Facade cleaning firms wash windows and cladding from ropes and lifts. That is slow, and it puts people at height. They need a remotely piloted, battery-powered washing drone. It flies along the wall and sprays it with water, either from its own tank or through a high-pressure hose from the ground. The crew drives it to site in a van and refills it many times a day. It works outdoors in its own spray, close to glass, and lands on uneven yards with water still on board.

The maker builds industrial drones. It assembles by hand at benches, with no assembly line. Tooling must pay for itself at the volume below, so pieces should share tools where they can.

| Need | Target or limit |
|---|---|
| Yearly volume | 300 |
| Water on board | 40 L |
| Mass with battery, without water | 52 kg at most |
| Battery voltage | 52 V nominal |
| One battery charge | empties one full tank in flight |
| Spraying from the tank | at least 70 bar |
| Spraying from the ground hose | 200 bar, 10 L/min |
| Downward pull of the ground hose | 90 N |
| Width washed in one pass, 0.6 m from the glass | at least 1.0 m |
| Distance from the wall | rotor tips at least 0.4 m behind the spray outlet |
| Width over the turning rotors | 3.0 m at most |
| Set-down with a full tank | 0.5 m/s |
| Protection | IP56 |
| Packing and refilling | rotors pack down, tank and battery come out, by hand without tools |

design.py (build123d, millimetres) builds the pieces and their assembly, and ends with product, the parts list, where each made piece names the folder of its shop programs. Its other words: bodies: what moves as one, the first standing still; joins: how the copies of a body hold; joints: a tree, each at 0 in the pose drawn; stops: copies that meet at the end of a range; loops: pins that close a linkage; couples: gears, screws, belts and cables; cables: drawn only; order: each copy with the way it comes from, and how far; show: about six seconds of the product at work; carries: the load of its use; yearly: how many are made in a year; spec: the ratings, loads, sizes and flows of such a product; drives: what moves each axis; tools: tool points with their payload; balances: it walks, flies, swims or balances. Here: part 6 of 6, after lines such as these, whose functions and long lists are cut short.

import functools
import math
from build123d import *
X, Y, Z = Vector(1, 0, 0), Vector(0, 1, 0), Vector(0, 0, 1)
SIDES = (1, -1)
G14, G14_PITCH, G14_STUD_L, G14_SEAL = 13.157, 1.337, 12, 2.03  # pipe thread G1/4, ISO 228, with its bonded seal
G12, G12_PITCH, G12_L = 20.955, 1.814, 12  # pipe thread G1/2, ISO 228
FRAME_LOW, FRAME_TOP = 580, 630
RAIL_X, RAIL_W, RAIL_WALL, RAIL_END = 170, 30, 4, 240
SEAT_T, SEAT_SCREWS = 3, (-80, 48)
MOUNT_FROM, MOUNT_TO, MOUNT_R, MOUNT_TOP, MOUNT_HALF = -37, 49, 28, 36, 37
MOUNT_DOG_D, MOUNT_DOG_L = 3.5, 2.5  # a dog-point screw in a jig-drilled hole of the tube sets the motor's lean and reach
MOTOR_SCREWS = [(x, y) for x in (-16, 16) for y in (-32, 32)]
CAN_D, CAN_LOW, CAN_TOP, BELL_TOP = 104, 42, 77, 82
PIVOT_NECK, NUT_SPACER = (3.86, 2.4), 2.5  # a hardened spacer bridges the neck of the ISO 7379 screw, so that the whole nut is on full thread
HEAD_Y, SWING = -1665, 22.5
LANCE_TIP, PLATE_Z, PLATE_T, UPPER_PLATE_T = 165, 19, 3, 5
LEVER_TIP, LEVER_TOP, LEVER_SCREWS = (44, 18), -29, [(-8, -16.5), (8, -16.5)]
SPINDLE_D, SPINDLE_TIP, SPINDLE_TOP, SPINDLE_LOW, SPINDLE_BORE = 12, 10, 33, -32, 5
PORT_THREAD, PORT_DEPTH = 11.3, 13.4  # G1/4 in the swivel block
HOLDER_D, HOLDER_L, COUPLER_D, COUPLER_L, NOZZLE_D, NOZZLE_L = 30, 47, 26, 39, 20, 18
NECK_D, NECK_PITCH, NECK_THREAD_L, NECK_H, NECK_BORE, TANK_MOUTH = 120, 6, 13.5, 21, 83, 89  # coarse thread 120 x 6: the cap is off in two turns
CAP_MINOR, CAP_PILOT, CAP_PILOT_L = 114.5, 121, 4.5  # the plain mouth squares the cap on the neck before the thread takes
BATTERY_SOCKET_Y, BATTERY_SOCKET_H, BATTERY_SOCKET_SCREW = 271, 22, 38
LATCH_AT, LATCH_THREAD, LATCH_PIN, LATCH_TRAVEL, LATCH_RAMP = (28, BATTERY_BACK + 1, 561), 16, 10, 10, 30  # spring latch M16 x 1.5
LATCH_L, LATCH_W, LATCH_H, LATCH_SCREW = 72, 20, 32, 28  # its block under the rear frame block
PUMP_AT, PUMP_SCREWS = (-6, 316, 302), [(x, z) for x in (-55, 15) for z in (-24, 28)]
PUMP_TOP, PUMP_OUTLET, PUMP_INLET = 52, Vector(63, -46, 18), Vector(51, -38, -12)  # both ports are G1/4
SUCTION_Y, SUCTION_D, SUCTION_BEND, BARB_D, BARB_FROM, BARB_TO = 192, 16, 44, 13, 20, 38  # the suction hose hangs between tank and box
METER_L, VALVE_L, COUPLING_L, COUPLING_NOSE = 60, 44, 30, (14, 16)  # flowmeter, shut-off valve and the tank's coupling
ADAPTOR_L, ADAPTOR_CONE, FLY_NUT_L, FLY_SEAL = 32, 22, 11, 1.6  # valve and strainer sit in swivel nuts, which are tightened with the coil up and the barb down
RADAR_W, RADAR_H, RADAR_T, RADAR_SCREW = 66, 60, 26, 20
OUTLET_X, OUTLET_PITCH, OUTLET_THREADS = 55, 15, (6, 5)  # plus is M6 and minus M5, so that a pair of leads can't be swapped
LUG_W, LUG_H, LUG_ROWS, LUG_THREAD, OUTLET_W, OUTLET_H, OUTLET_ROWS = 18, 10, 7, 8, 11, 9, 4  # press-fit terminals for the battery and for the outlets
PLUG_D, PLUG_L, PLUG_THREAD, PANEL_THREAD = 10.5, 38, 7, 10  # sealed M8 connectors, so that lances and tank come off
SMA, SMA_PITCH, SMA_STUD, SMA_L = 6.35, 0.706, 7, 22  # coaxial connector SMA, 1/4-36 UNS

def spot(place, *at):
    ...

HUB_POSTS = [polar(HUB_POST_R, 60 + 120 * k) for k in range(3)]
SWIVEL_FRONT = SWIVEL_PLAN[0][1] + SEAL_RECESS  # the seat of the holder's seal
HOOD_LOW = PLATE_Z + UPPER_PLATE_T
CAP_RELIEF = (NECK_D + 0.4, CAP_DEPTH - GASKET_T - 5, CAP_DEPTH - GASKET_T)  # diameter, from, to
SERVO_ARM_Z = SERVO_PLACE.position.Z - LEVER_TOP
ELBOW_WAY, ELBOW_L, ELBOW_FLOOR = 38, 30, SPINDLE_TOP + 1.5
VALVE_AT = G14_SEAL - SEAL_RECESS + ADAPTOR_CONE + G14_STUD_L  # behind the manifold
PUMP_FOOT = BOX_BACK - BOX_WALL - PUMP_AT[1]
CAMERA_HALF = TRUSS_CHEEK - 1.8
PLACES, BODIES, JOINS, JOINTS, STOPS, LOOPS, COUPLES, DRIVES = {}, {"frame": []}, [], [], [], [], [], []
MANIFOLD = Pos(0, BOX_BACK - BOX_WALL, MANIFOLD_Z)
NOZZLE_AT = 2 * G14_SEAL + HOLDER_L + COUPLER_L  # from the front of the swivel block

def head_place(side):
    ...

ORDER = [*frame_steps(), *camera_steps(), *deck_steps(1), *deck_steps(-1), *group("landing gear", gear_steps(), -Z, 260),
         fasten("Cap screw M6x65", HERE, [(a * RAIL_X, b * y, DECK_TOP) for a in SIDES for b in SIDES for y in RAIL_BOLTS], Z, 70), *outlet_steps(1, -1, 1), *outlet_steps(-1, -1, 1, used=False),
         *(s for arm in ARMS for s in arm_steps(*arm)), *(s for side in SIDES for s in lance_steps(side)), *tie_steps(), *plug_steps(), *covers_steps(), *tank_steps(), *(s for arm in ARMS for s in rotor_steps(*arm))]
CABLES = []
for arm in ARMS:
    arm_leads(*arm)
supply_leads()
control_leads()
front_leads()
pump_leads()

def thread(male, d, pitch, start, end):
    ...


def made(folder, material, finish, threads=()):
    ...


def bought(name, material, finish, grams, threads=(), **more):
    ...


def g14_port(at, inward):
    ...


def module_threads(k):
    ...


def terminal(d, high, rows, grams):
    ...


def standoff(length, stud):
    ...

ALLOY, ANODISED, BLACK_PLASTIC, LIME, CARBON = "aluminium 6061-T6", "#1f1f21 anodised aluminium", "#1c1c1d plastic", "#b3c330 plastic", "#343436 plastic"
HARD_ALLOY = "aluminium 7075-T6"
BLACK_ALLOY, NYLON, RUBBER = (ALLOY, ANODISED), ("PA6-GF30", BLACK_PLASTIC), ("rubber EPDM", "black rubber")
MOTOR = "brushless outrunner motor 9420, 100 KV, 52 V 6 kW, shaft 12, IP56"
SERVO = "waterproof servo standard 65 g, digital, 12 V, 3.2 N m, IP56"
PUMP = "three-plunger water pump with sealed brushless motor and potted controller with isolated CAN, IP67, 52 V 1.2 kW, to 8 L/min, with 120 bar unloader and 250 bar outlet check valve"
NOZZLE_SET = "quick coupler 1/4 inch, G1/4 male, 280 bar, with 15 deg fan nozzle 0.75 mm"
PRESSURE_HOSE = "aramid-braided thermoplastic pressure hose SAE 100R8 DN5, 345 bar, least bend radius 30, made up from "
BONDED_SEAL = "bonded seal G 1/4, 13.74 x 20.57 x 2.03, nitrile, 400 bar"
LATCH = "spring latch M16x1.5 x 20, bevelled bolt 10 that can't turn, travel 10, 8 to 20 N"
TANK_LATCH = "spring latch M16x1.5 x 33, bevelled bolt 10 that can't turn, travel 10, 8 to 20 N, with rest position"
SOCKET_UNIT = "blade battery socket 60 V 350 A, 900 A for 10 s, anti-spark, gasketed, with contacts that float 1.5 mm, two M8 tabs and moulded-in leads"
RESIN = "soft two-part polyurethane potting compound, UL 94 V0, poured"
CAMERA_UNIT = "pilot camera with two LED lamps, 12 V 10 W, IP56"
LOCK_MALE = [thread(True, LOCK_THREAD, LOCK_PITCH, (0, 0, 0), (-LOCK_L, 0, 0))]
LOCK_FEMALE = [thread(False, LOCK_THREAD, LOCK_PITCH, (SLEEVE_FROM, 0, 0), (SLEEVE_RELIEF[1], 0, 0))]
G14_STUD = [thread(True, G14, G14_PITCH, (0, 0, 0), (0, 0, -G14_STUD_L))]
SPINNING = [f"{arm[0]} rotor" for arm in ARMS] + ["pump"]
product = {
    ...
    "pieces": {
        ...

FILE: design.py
        "Latch block": made("latch_block", *BLACK_ALLOY, [thread(False, LATCH_THREAD, 1.5, (0, 0, LATCH_AT[2] - FRAME_LOW), (0, LATCH_W, LATCH_AT[2] - FRAME_LOW))]),
        "Short cradle": made("short_cradle", *NYLON),
        "Long cradle": made("long_cradle", *NYLON),
        "Cradle liner": made("cradle_liner", *RUBBER),
        "Left root": made("left_root", *BLACK_ALLOY, LOCK_MALE),
        "Right root": made("right_root", *BLACK_ALLOY, LOCK_MALE),
        "Centre root": made("centre_root", *BLACK_ALLOY, LOCK_MALE),
        "Arm socket": made("arm_socket", HARD_ALLOY, ANODISED),
        "Centre socket": made("centre_socket", HARD_ALLOY, ANODISED),
        "Lead guide": made("lead_guide", "PC-ABS", BLACK_PLASTIC),
        "Port grommet": made("port_grommet", *RUBBER),
        "Lock sleeve": made("lock_sleeve", *BLACK_ALLOY, LOCK_FEMALE),
        "Motor mount": made("motor_mount", *BLACK_ALLOY),
        "Controller case": made("controller_case", "aluminium A380", "#1e1e1f paint"),
        "Case strap": made("case_strap", *BLACK_ALLOY),
        "Lamp lens": made("lamp_lens", "PC", "#d9dcdf plastic"),
        "Lamp board": made("lamp_board", "FR4", "white plastic"),
        "Rotor hub": made("rotor_hub", *BLACK_ALLOY),
        "Hub plate": made("hub_plate", *BLACK_ALLOY),
        "Gear frame": made("gear_frame", ALLOY, "#3c3c3e paint"),
        "Leg socket A": made("leg_socket_a", *BLACK_ALLOY),
        "Leg socket B": made("leg_socket_b", *BLACK_ALLOY),
        "Tee": made("tee", *NYLON),
        "Upper crossbar": made("upper_crossbar", *BLACK_ALLOY),
        "Radar crossbar": made("radar_crossbar", *BLACK_ALLOY),
        "Pump crossbar": made("pump_crossbar", *BLACK_ALLOY),
        "Foot pad": made("foot_pad", *RUBBER),
        "Leg ring": made("leg_ring", *BLACK_ALLOY),
        "Lance ring": made("lance_ring", *BLACK_ALLOY),
        "Head clamp": made("head_clamp", *BLACK_ALLOY),
        "Upper head plate": made("upper_head_plate", HARD_ALLOY, ANODISED),
        "Lower head plate": made("lower_head_plate", *BLACK_ALLOY),
        "Swivel lever": made("swivel_lever", *BLACK_ALLOY),
        "Swing link": made("swing_link", *BLACK_ALLOY),
        "Swivel block": made("swivel_block", *BLACK_ALLOY, [thread(False, G14, G14_PITCH, (0, SWIVEL_FRONT, 0), (0, SWIVEL_FRONT + PORT_THREAD, 0))]),
        "Spindle": made("spindle", "stainless steel 316", "stainless steel", [thread(True, SPINDLE_D, 1.5, (0, 0, PLATE_Z + 2.5), (0, 0, SPINDLE_TOP))]),
        "Nozzle holder": made("nozzle_holder", *BLACK_ALLOY, [thread(True, G14, G14_PITCH, (0, 0, -G14_STUD_L), (0, 0, -2.5))]),
        "Hood": made("hood", "ASA", BLACK_PLASTIC),
        "Canopy": made("canopy", "ASA", LIME),
        "Nose": made("nose", "ASA", BLACK_PLASTIC),
        "Rear cover": made("rear_cover", "ASA", LIME),
        "Tank": made("tank", "HDPE", "#d2d2d3 plastic"),
        "Neck ring": made("neck_ring", "HDPE", "#d2d2d3 plastic", [thread(True, NECK_D, NECK_PITCH, (0, 0, -1.5), (0, 0, -NECK_THREAD_L))]),
        "Cap": made("cap", "PP", BLACK_PLASTIC, [thread(False, NECK_D, NECK_PITCH, (0, 0, CAP_PILOT_L), (0, 0, CAP_RELIEF[1]))]),
        "Cap gasket": made("cap_gasket", "foam", "black foam"),
        "Tank foot": made("tank_foot", *RUBBER),
        "Pump box front": made("pump_box_front", "PC-ABS", "#0e0e0f plastic"),
        "Pump box rear": made("pump_box_rear", "PC-ABS", "#0e0e0f plastic"),
        "Box hanger": made("box_hanger", *BLACK_ALLOY),
        "Manifold": made("manifold", *BLACK_ALLOY),
        "Camera truss": made("camera_truss", *NYLON),
        "Radar bracket": made("radar_bracket", "aluminium 5052-H32", ANODISED),
        "Distribution board": made("distribution_board", "FR4", "black plastic"),
        "Regulator board": made("regulator_board", "FR4", "green plastic"),
        "Power tray": made("power_tray", "PC-ABS", BLACK_PLASTIC),
        "Regulator tray": made("regulator_tray", "PC-ABS", BLACK_PLASTIC),
        "Power potting": bought(RESIN + ", 68 ml", "polyurethane rubber", "black rubber", 88),
        "Regulator potting": bought(RESIN + ", 42 ml", "polyurethane rubber", "black rubber", 55),
        "Long arm tube": bought("carbon fibre tube 45 x 41, cut to 824 and drilled", "carbon fibre", CARBON, 345),
        "Rear arm tube": bought("carbon fibre tube 45 x 41, cut to 824 and drilled for a rear arm", "carbon fibre", CARBON, 345),
        "Short arm tube": bought("carbon fibre tube 45 x 41, cut to 372 and drilled", "carbon fibre", CARBON, 155),
        "Lance": bought("carbon fibre tube 30 x 27, cut to 1920 and drilled", "carbon fibre", CARBON, 400),
        "Anticlockwise blade": bought("folding propeller blade for a 904 mm rotor, 416 from its pivot, 12 inch pitch, CCW", "carbon-filled nylon", BLACK_PLASTIC, 92),
        "Clockwise blade": bought("folding propeller blade for a 904 mm rotor, 416 from its pivot, 12 inch pitch, CW", "carbon-filled nylon", BLACK_PLASTIC, 92),
        "Motor base": bought(MOTOR, "aluminium", ANODISED, 120, [thread(False, 4, 0.7, (x, y, MOUNT_TOP), (x, y, MOUNT_TOP + 9)) for x, y in MOTOR_SCREWS]),
        "Motor plug": bought(MOTOR, "gold-plated copper in rubber", "black rubber", 18),
        "Motor stator": bought(MOTOR, "electrical steel and copper", "copper", 620),
        "Motor bearing": bought(MOTOR, "steel", "steel", 11),
        "Motor bell": bought(MOTOR, "steel, aluminium and magnets", "#2a2a2c paint", 390, [thread(False, 5, 0.8, (x, y, BELL_TOP), (x, y, BELL_TOP - 9)) for x, y in HUB_POSTS]),
        "Controller": bought("FOC speed controller 14S, 80 A, 150 A for 10 s, potted, IP67, with isolated CAN and lamp switch, and three 5 mm bullet sockets", "aluminium and epoxy", "green plastic", 110),
        "Whip antenna": bought("rod antenna 2.4 GHz, M4 stud, IP56", "TPU", BLACK_PLASTIC, 14, [thread(True, 4, 0.7, (0, 0, 0), (0, 0, -8))]),
        "GNSS antenna": bought("helical GNSS antenna 3.3 V, M12 x 1 stud, IP56", "ASA", "#2c2c2e plastic", 25, [thread(True, 12, 1, (0, 0, 0), (0, 0, -12))]),
        "Antenna nut": bought("panel nut M12 x 1", "stainless steel", "stainless steel", 2, [thread(False, 12, 1, (0, 0, 0), (0, 0, 3))]),
        "Servo": bought(SERVO, "aluminium", "#0e0e0f plastic", 64),
        "Servo output": bought(SERVO, "steel", "steel", 1.2),
        "Servo arm": bought("servo arm 25T, 48 mm, aluminium, with screw", "aluminium", ANODISED, 6, [thread(False, 3, 0.5, (*LEVER_TIP[::-1], SERVO_ARM_Z), (*LEVER_TIP[::-1], SERVO_ARM_Z + PLATE_T))]),
        "Hose elbow": bought("swaged swivel elbow DN5, M12 x 1.5 female with a 7 mm sealing spigot, 345 bar", "stainless steel 316", "stainless steel", 34, [thread(False, SPINDLE_D, 1.5, (0, 0, HOOD_LOW), (0, 0, ELBOW_FLOOR))]),
        "Quick coupler": bought(NOZZLE_SET, "stainless steel 304", "blackened steel", 70, G14_STUD),
        "Nozzle": bought(NOZZLE_SET, "stainless steel 304", "blackened steel", 22),
        "Hose end": bought("swaged swivel hose end DN5, G1/4 male, 345 bar", "stainless steel 316", "blackened steel", 36, G14_STUD),
        "Ground coupling": bought("check valve with quick plug and 0.3 mm screen, G1/4 male, 280 bar", "stainless steel 316", "stainless steel", 70, G14_STUD),
        "Shut-off valve": bought("solenoid valve 2/2, closed at rest, G1/4 with a 60 deg cone seat in its stud, 5 mm, 250 bar, 48 V 10 W, IP67", "stainless steel 316", "blackened steel", 330, G14_STUD + g14_port((0, 0, VALVE_L), -Z)),
        "Valve adaptor": bought("swivel adaptor G1/4 male to G1/4 swivel nut with 60 deg cone, ISO 8434-6, 400 bar", "stainless steel 316", "stainless steel", 52, G14_STUD + [thread(False, G14, G14_PITCH, (0, 0, ADAPTOR_L), (0, 0, ADAPTOR_CONE))]),
        "Pump": bought(PUMP, "aluminium and brass", "aluminium", 2700, [thread(False, 6, 1, (x, PUMP_FOOT, z), (x, PUMP_FOOT - 12, z)) for x, z in PUMP_SCREWS] + g14_port(PUMP_OUTLET, -X) + g14_port(PUMP_INLET, Y)),
        "Pump rotor": bought(PUMP, "stainless steel 316", "blackened steel", 360),
        "Tank outlet": bought("tank union with 13 mm barb and valved quick coupling, thumb catch", "acetal (POM)", BLACK_PLASTIC, 24),
        "Tank plug": bought("elbow plug for a quick coupling, 13 mm barb, with EPDM seal", "acetal (POM)", BLACK_PLASTIC, 14),
        "Strainer": bought("suction strainer 50 mesh (0.3 mm), G1/2 fly nut, 13 mm barb", "PP", BLACK_PLASTIC, 45, [thread(False, G12, G12_PITCH, (0, 0, -FLY_NUT_L), (0, 0, 0))]),
        "Strainer washer": bought("flat washer for a G1/2 nut, 18.5 x 11 x 2", *RUBBER, 0.4),
        "Flowmeter": bought("turbine flowmeter 5 V, 0.5 to 10 L/min, G1/4 and G1/2 male, IP67", "acetal (POM)", BLACK_PLASTIC, 35, G14_STUD + [thread(True, G12, G12_PITCH, (0, 0, METER_L - G12_L), (0, 0, METER_L))]),
        "Filler sieve": bought("filler sieve 82 x 70, 30 mesh", "PP", BLACK_PLASTIC, 25),
        "Level sensor": bought("optical level sensor 5 V, sealed push-in", "PP", BLACK_PLASTIC, 8),
        "Tank insert": bought("closed rivet nut M6 with seal", "stainless steel 304", "stainless steel", 7, [thread(False, 6, 1, (0, 0, 1), (0, 0, -13))]),
        "Battery": bought("lithium battery pack 14S 52 V 30 Ah, 350 A, 900 A for 10 s, with protection board, fuse and thermistor, IP56", "aluminium case", "#77787a paint", 13000),

        "Battery socket": bought(SOCKET_UNIT, "PA6-GF30 V0", BLACK_PLASTIC, 100, [thread(False, 4, 0.7, (s * BATTERY_SOCKET_SCREW, 0, 0), (s * BATTERY_SOCKET_SCREW, 0, 7)) for s in SIDES]),
        "Contact carrier": bought(SOCKET_UNIT, "PA6-GF30 V0 and silvered copper", BLACK_PLASTIC, 45),
        "Flight controller": bought("flight controller with IMU and barometer, two supply inputs, 12 V 5 W, IP67", "aluminium", ANODISED, 110, module_threads(0)),
        "Compass": bought("CAN bus compass 12 V 0.3 W, potted", "PC", BLACK_PLASTIC, 12),
        "RTK receiver": bought("dual-antenna RTK receiver 12 V 2 W, IP67", "aluminium", "aluminium", 55, module_threads(1)),
        "Radio receiver": bought("radio and video link 2.4 GHz, 12 V 4 W, IP67", "aluminium", "#b02020 paint", 60, module_threads(2)),
        "Controller pad": bought("adhesive damping foam 52 x 72 x 3", "foam", "grey foam", 2),
        "Receiver pad": bought("adhesive damping foam 38 x 54 x 3", "foam", "grey foam", 1),
        "Power lug": terminal(LUG_THREAD, LUG_H, LUG_ROWS, 25),
        "Plus terminal": terminal(OUTLET_THREADS[0], OUTLET_H, OUTLET_ROWS, 7.6),
        "Minus terminal": terminal(OUTLET_THREADS[1], OUTLET_H, OUTLET_ROWS, 8.3),
        "Trunk lug": bought("tubular ring lug 25 mm2, M8, DIN 46235, with glue-lined sleeve", "copper, tinned", "tin", 15),
        "Plus lug": bought("narrow ring lug 10 mm2, M6, with glue-lined sleeve", "copper, tinned", "tin", 4),
        "Minus lug": bought("narrow ring lug 10 mm2, M5, with glue-lined sleeve", "copper, tinned", "tin", 4),
        "Main boot": bought("insulating boot for an M8 terminal", "silicone", "black rubber", 2, flexible=True),
        "Outlet boot": bought("insulating boot for an M5 or M6 terminal", "silicone", "black rubber", 1.5, flexible=True),
        "Lead plug": bought("moulded cable plug M8 A, 3 pins, 60 V, 3 A, IP67", "TPU", BLACK_PLASTIC, 6, [thread(True, 8, 1, (0, 0, 0), (0, 0, -PLUG_THREAD))]),
        "Unit plug": bought("moulded cable plug M8 A, 6 pins, 30 V, IP67", "TPU", BLACK_PLASTIC, 6, [thread(True, 8, 1, (0, 0, 0), (0, 0, -PLUG_THREAD))]),
        "Supply plug": bought("moulded cable plug M8 A, 8 pins, 30 V, 1.5 A, IP67", "TPU", BLACK_PLASTIC, 6, [thread(True, 8, 1, (0, 0, 0), (0, 0, -PLUG_THREAD))]),
        "Coax plug": bought("crimp plug SMA, straight, IP67, with glue-lined sleeve", "brass, nickel plated", "nickel", 3.5, [thread(False, SMA, SMA_PITCH, (0, 0, 1.5), (0, 0, SMA_STUD))]),
        "Lead socket": bought("moulded cable socket M8 A, 3 pins, 60 V, 3 A, IP67", "TPU", BLACK_PLASTIC, 7, [thread(False, 8, 1, (0, 0, 0), (0, 0, -PLUG_THREAD))]),
        "Panel socket": bought("panel socket M8 A, 3 pins, 60 V, 3 A, IP67", "brass, nickel plated", "nickel", 6, [thread(True, PANEL_THREAD, 0.75, (0, 0, 0), (0, 0, -12)), thread(False, 8, 1, (0, 0, 3), (0, 0, 3 - PLUG_THREAD))]),
        "Panel nut": bought("panel nut M10 x 0.75", "brass, nickel plated", "nickel", 1, [thread(False, PANEL_THREAD, 0.75, (0, 0, 0), (0, 0, 2.5))]),
        "Radar": bought("millimetre-wave obstacle radar 12 V 2 W, IP56", "PC", "#2a2a2c plastic", 95, [thread(False, 4, 0.7, (s * RADAR_SCREW, 0, 0), (s * RADAR_SCREW, 0, 10)) for s in SIDES]),
        "Height radar": bought("millimetre-wave height radar 12 V 2 W, IP56", "PC", BLACK_PLASTIC, 80, [thread(False, 4, 0.7, (s * RADAR_SCREW, 0, 0), (s * RADAR_SCREW, 0, 8)) for s in SIDES]),
        "Camera": bought(CAMERA_UNIT, "aluminium", "#1a1a1c paint", 110, [thread(False, 4, 0.7, (s * CAMERA_HALF, 0, 0), (s * (CAMERA_HALF - 8), 0, 0)) for s in SIDES]),
        "Camera lamp": bought(CAMERA_UNIT, "PC", "#f3e6c4 plastic", 1),
        "Wing screw": bought("wing screw M5 x 16, DIN 316", "stainless steel 304", "blackened steel", 8, [thread(True, 5, 0.8, (0, 0, 0), (0, 0, -16))]),
        "Anchor eye": bought("eye bolt M6 x 55", "stainless steel 316", "blackened steel", 36, [thread(True, 6, 1, (0, 0, 0), (0, 0, -55))]),
        "Anchor spacer": bought("aluminium spacer 6.4 x 12 x 20.5", "aluminium", "aluminium", 4.6),
        "Hub post": bought("aluminium spacer 5.3 x 9 x 9", "aluminium", ANODISED, 1),
        "Blade washer": bought("nylon friction washer 6.1 x 18 x 0.5", "PA6", BLACK_PLASTIC, 0.2),
        "Link washer": bought("PTFE washer 4.1 x 8 x 0.8", "PTFE", "white plastic", 0.1),
        "Large washer": bought("large washer ISO 7093 M6", "stainless steel 304", "stainless steel", 2.8),
        "Blade screw": bought("shoulder screw 6 x 16, M5, ISO 7379, 12.9, zinc flake", "steel", "blackened steel", 7.6, [thread(True, 5, 0.8, (0, 0, -PIVOT_NECK[1]), (0, 0, -9.5))]),
        "Blade nut": {"bought": "ISO7040 M5", "material": "steel", "finish": "zinc steel"},
        "Blade spacer": bought("hardened steel spacer 5.1 x 8 x 2.5, zinc flake", "steel", "zinc steel", 0.6),
        "Dog screw": bought("set screw with dog point ISO 4028 M5 x 8", "stainless steel 304", "blackened steel", 0.8, [thread(True, 5, 0.8, (0, 0, 0), (0, 0, MOUNT_DOG_L - 7.5))]),
        "Bolt guard": bought("ground glass-epoxy tube 7 x 5.1, cut to 50.5", "FR4", BLACK_PLASTIC, 1.7),
        "Saddle": bought("saddle washer M5 for a 51 mm tube, 12 across, aluminium", "aluminium", ANODISED, 0.5),
        "Link screw": bought("shoulder screw 4 x 4, M3, stainless", "stainless steel 304", "blackened steel", 1.6, [thread(True, 3, 0.5, (0, 0, 0), (0, 0, -7))]),
        "Hinge bush": bought("flanged plain bush 8 x 10 x 7.5, flange 15, plastic", "acetal (POM)", "grey plastic", 0.4),
        "Circlip": bought("shaft circlip DIN 471 10 x 1, groove 9.6 x 1.1", "stainless spring steel 301", "stainless steel", 0.35, flexible=True),
        "Standoff M3x38": bought("hexagon standoff M3 x 38, aluminium", "aluminium", ANODISED, 2.4, [thread(False, 3, 0.5, (0, 0, a), (0, 0, b)) for a, b in ((0, -9), (-2 * PLATE_Z, 11 - 2 * PLATE_Z))]),
        "Standoff M4x10": standoff(10, 5),
        "Standoff M4x30": standoff(30, 5),
        "Standoff M4x70": standoff(70, 5),
        "Standoff M4x110": standoff(110, 5),
        "Deck grommet": bought("rubber grommet for a 20 mm hole, 20 x 15, 2 mm panel", "rubber", "black rubber", 2, flexible=True),
        "Small grommet": bought("rubber grommet for a 16 mm hole, 16 x 12, 2 mm panel", "rubber", "black rubber", 1, flexible=True),
        "Rail grommet": bought("rubber grommet for a 19 mm hole, 19 x 15, 4 mm panel", "rubber", "black rubber", 1.6, flexible=True),
        "Trunk grommet": bought("oval rubber grommet for a 19 x 27 slot, 4 mm panel", "rubber", "black rubber", 2, flexible=True),
        "Bar grommet": bought("rubber grommet for a 26 mm hole, 26 x 20, 3 mm panel", "rubber", "black rubber", 3, flexible=True),
        "Radio pad": bought("adhesive damping foam 52 x 36 x 3", "foam", "grey foam", 1),
        "Pump hose": bought(PRESSURE_HOSE + "217", *RUBBER, 15),
        "Left lance hose": bought(PRESSURE_HOSE + "2505", *RUBBER, 180),
        "Right lance hose": bought(PRESSURE_HOSE + "2505", *RUBBER, 180),
        "Suction hose": bought("spiral suction hose 13 x 16, least bend radius 30, cut to 184", *RUBBER, 18, flexible=True, tube=SUCTION_D),
        "Pick-up": bought("pick-up hose 13 x 16 with foot", *RUBBER, 14, flexible=True),
        "Hose clip": bought("worm-drive hose clip 12-20, 9 wide", "stainless steel 304", "blackened steel", 11),
        "Box grommet": bought("rubber grommet for a 20 mm hole, 20 x 15, 3 mm panel", "rubber", "black rubber", 2, flexible=True),
        "Sensor grommet": bought("rubber grommet for a 12 mm hole, 12 x 8, 3 mm panel", "rubber", "black rubber", 1, flexible=True),
        "Lance grommet": bought("rubber grommet for a 10 mm hole, 10 x 7, 1.5 mm panel", "rubber", "black rubber", 0.5, flexible=True),
        "Outlet seal": bought("tank sealing grommet 25 x 19, 2.5 mm wall", *RUBBER, 3),
        "Gauge seal": bought("tank sealing grommet 14 x 10, 2.5 mm wall", *RUBBER, 1),
        "Bonded seal ring": bought(BONDED_SEAL, "zinc steel", "zinc steel", 2),
        "Bonded seal lip": bought(BONDED_SEAL, "rubber NBR", "black rubber", 0.15),
        "Latch body": bought(LATCH, "stainless steel 303", "stainless steel", 26, [thread(True, LATCH_THREAD, 1.5, (0, 0, -1), (0, 0, -LATCH_W))]),
        "Latch pin": bought(LATCH, "stainless steel pin with a PA6 knob", BLACK_PLASTIC, 26),
        "Tank latch body": bought(TANK_LATCH, "stainless steel 303", "blackened steel", 38, [thread(True, LATCH_THREAD, 1.5, (0, 0, -1), (0, 0, -RAIL_W - SEAT_T))]),
        "Tank latch pin": bought(TANK_LATCH, "stainless steel pin with a PA6 knob", BLACK_PLASTIC, 34),
        "Lock pin": bought("ball-lock pin 6 x 60 with T handle, 16 kN in double shear", "stainless steel 303", "blackened steel", 24),
        "Blade spring": bought("disc spring DIN 2093 C, 12.5 x 6.2 x 0.35, 151 N, stainless", "stainless spring steel 301", "stainless steel", 0.25, flexible=True),
        "Tank peg": bought("aluminium spacer 4.3 x 12 x 11", "aluminium", ANODISED, 3),
        "Cable tie": bought("cable tie 3.6 x 140, nylon, 180 N", "PA6", BLACK_PLASTIC, 0.5, flexible=True),
        "Socket tie": bought("cable tie 3.6 x 200, nylon, 180 N", "PA6", BLACK_PLASTIC, 0.6, flexible=True),
        "Cap screw M3x12": {"bought": "ISO4762 M3x12", "material": "stainless steel 304", "finish": "blackened steel"},
        "Cap screw M4x12": {"bought": "ISO4762 M4x12", "material": "stainless steel 304", "finish": "blackened steel"},
        "Cap screw M4x16": {"bought": "ISO4762 M4x16", "material": "stainless steel 304", "finish": "blackened steel"},
        "Cap screw M4x20": {"bought": "ISO4762 M4x20", "material": "stainless steel 304", "finish": "blackened steel"},
        "Cap screw M4x35": {"bought": "ISO4762 M4x35", "material": "stainless steel 304", "finish": "blackened steel"},
        "Cap screw M5x10": {"bought": "ISO4762 M5x10", "material": "stainless steel 304", "finish": "blackened steel"},
        "Cap screw M5x40": {"bought": "ISO4762 M5x40", "material": "stainless steel 304", "finish": "blackened steel"},
        "Cap screw M6x12": {"bought": "ISO4762 M6x12", "material": "stainless steel 304", "finish": "blackened steel"},
        "Cap screw M6x16": {"bought": "ISO4762 M6x16", "material": "stainless steel 304", "finish": "blackened steel"},
        "Cap screw M6x20": {"bought": "ISO4762 M6x20", "material": "stainless steel 304", "finish": "blackened steel"},
        "Cap screw M6x25": {"bought": "ISO4762 M6x25", "material": "stainless steel 304", "finish": "blackened steel"},
        "Cap screw M6x65": {"bought": "ISO4762 M6x65", "material": "stainless steel 304", "finish": "blackened steel"},
        "Button screw M3x6": {"bought": "ISO7380 M3x6", "material": "stainless steel 304", "finish": "blackened steel"},
        "Button screw M3x8": {"bought": "ISO7380 M3x8", "material": "stainless steel 304", "finish": "blackened steel"},
        "Button screw M3x10": {"bought": "ISO7380 M3x10", "material": "stainless steel 304", "finish": "blackened steel"},
        "Button screw M3x20": {"bought": "ISO7380 M3x20", "material": "stainless steel 304", "finish": "blackened steel"},
        "Button screw M4x8": {"bought": "ISO7380 M4x8", "material": "stainless steel 304", "finish": "blackened steel"},
        "Button screw M4x10": {"bought": "ISO7380 M4x10", "material": "stainless steel 304", "finish": "blackened steel"},
        "Button screw M4x16": {"bought": "ISO7380 M4x16", "material": "stainless steel 304", "finish": "blackened steel"},
        "Button screw M5x8": {"bought": "ISO7380 M5x8", "material": "stainless steel 304", "finish": "blackened steel"},
        "Button screw M5x30": {"bought": "ISO7380 M5x30", "material": "stainless steel 304", "finish": "blackened steel"},
        "Button screw M5x60": {"bought": "ISO7380 M5x60", "material": "stainless steel 304", "finish": "blackened steel"},
        "Button screw M6x8": {"bought": "ISO7380 M6x8", "material": "stainless steel 304", "finish": "blackened steel"},
        "Button screw M8x10": {"bought": "ISO7380 M8x10", "material": "stainless steel 304", "finish": "blackened steel"},
        "Set screw M4x6": {"bought": "ISO4026 M4x6", "material": "stainless steel 304", "finish": "blackened steel"},
        "Tapping screw 2.9x13": {"bought": "TAPPING 2.9x13", "material": "stainless steel 304", "finish": "blackened steel"},
        "Tapping screw 3.5x9.5": {"bought": "TAPPING 3.5x9.5", "material": "stainless steel 304", "finish": "blackened steel"},
        "Locknut M3": {"bought": "ISO10511 M3", "material": "stainless steel 304", "finish": "blackened steel"},
        "Locknut M5": {"bought": "ISO7040 M5", "material": "stainless steel 304", "finish": "blackened steel"},
        "Locknut M6": {"bought": "ISO7040 M6", "material": "stainless steel 304", "finish": "blackened steel"},
        "Lock ring": {"bought": "ORING 51x2", "material": "rubber EPDM"},
        "Elbow seal": {"bought": "ORING 5x1", "material": "rubber NBR"},  # 90 Shore
        "Elbow back-up ring": bought("cut back-up ring 5.4 x 7 x 1, PTFE", "PTFE", "white plastic", 0.04, flexible=True),
        "Insert M4": {"bought": "INSERT M4x6"},
        "Insert M5": {"bought": "INSERT M5x8"},
        "Hinge pin": {"bought": "ISO2338 8x50", "material": "stainless steel 420"},
        "Dowel": {"bought": "ISO2338 4x16", "material": "stainless steel 420"},
        "Swivel seal": {"bought": "ORING 12x2", "material": "rubber NBR"},  # 90 Shore, packed with grease
        "Swivel back-up ring": bought("cut back-up ring 12 x 15.3 x 1.2, PTFE", "PTFE", "white plastic", 0.2, flexible=True),
        "Swivel bearing outer ring": {"bought": "BEARING 6801", "material": "stainless steel 420"},
        "Swivel bearing inner ring": {"bought": "BEARING 6801", "material": "stainless steel 420"},
        "Lower bearing outer ring": {"bought": "BEARING 6800", "material": "stainless steel 420"},
        "Lower bearing inner ring": {"bought": "BEARING 6800", "material": "stainless steel 420"},
    },
    "bodies": BODIES,
    "joins": JOINS,  # every screw in a metal thread without a locknut also gets threadlocker
    "joints": JOINTS,
    "stops": STOPS,
    "loops": LOOPS,
    "couples": COUPLES,
    "drives": DRIVES,
    "tools": [{"on": f"Nozzle-{k}", "at": list(spot(head_place(side), 0, SWIVEL_FRONT - NOZZLE_AT - NOZZLE_L, 0)), "payload_kg": 1.7} for k, side in enumerate(SIDES, 1)]  # a nozzle carries no mass: this is the jet's recoil of 17 N, which acts along it
             + [{"on": "Tank-1", "at": [0, 0, 500], "payload_kg": 40}],
    "balances": True,
    # Rails: battery 52 V (58.8 V full), 285 A in a loaded hover, 805 A for seconds at full thrust (fuse and cut-off in the pack; its socket is the isolator).
    #   The socket's two tabs are screwed to the rear distribution board (415 A peak); one pair of 25 mm2 silicone leads runs side by side through the left rail to the front board (390 A peak).
    #   52 V, 47 A in hover and 130 A peak each: six motor controllers, by ring lugs and two 10 mm2 leads through root and arm; three bullet plugs to the motor (136 A at 13 N m), which has no brake or encoder; 12 V, 0.15 A to its lamp.
    #   52 V, 25 A behind a 30 A fuse on the rear board: the pump's controller; it holds the shut-off valve open (10 W), feeds and reads flowmeter and level sensor (5 V) and passes the bus on to the rear radar.
    #   52 V behind a 7 A fuse on the front board: the regulator board, whose two converters have a fuse each.
    #   12 V, 0.9 A from a 100 V converter: the flight controller, and through it RTK receiver and radio.
    #   12 V, 8 A from a 75 V converter behind a surge filter: behind one fuse, 2.2 A for camera with lamps, radars, compass and the bus sockets of both boards, each of which has a 0.5 A fuse,
    #     and the flight controller's second supply (if that is all it has, it puts the lamps out and lands);
    #     behind a self-resetting 3 A fuse each, the nozzle servos (2.5 A at stall), with their pulse, down the front legs, by a plug each and through the lances.
    # The lead from the regulator board to the flight controller has 8 pins: one for the first supply, two for the second, three for ground and one for each servo's pulse.
    # The CAN bus runs from the flight controller to both distribution boards, and on to each controller. The remote's stop cuts motors, pump and valve over it; a lost link stops the pump, shuts the valve and lands the drone.
    # Bus and lamps have a ground of their own, which meets the battery's minus only on the regulator board; each controller's bus side is isolated, so no motor current returns through the looms.
    "cables": CABLES,
    "order": ORDER,
    "show": [{"move": {name: 360 for name in SPINNING[:-1]}, "seconds": 1.2}, {"light": True, "seconds": 0.2}]
            + [{"move": {name: 360 + 540 * k for name in SPINNING} | {"left servo": swing, "right servo": swing}, "seconds": 1, "steady": True} for k, swing in enumerate((SWING, -SWING, SWING, -SWING, 0), 1)],
    "carries": [{"on": ["Tank-1"], "newtons": 392}],
    "spec": {"grams": 52000, "volts": 52,
             "ip": 56,  # the units are sealed or potted, all plugs are sealed, the power boards are potted with their pins and their terminals booted in grease, the lamp boards varnished; covers and pump box only shed the spray and drain
             "work": [{"drive": f"{side} servo", "by": "motor", "out": f"{side} swivel", "travel": 2 * SWING, "newtons": 500, "rated": 1100} for side in ("left", "right")],
             "loads": [{"on": "Anchor eye-1", "newtons": 90, "way": [0, 0, -1]}, {"in": "Manifold-1", "bar": 200}, {"in": "Swivel block-1", "bar": 200}, {"in": "Nozzle holder-1", "bar": 200}]
                      + [{"on": f"Rotor hub-{k}", "newtons": 279, "way": [0, 0, 1]} for k in (1, 2)],  # full thrust of a centre and a corner rotor
             # 200 bar and 10 L/min come from the ground hose; the drone's own pump gives about 80 bar and 6.4 L/min from the tank
             "flows": [{"of": "water", "bar": 200, "in": list(spot(MANIFOLD, 0, VALVE_AT + VALVE_L + 44, 0)), "out": list(spot(head_place(side), 0, SWIVEL_FRONT - NOZZLE_AT - 6, 0)), "bore": 3} for side in SIDES]},
}
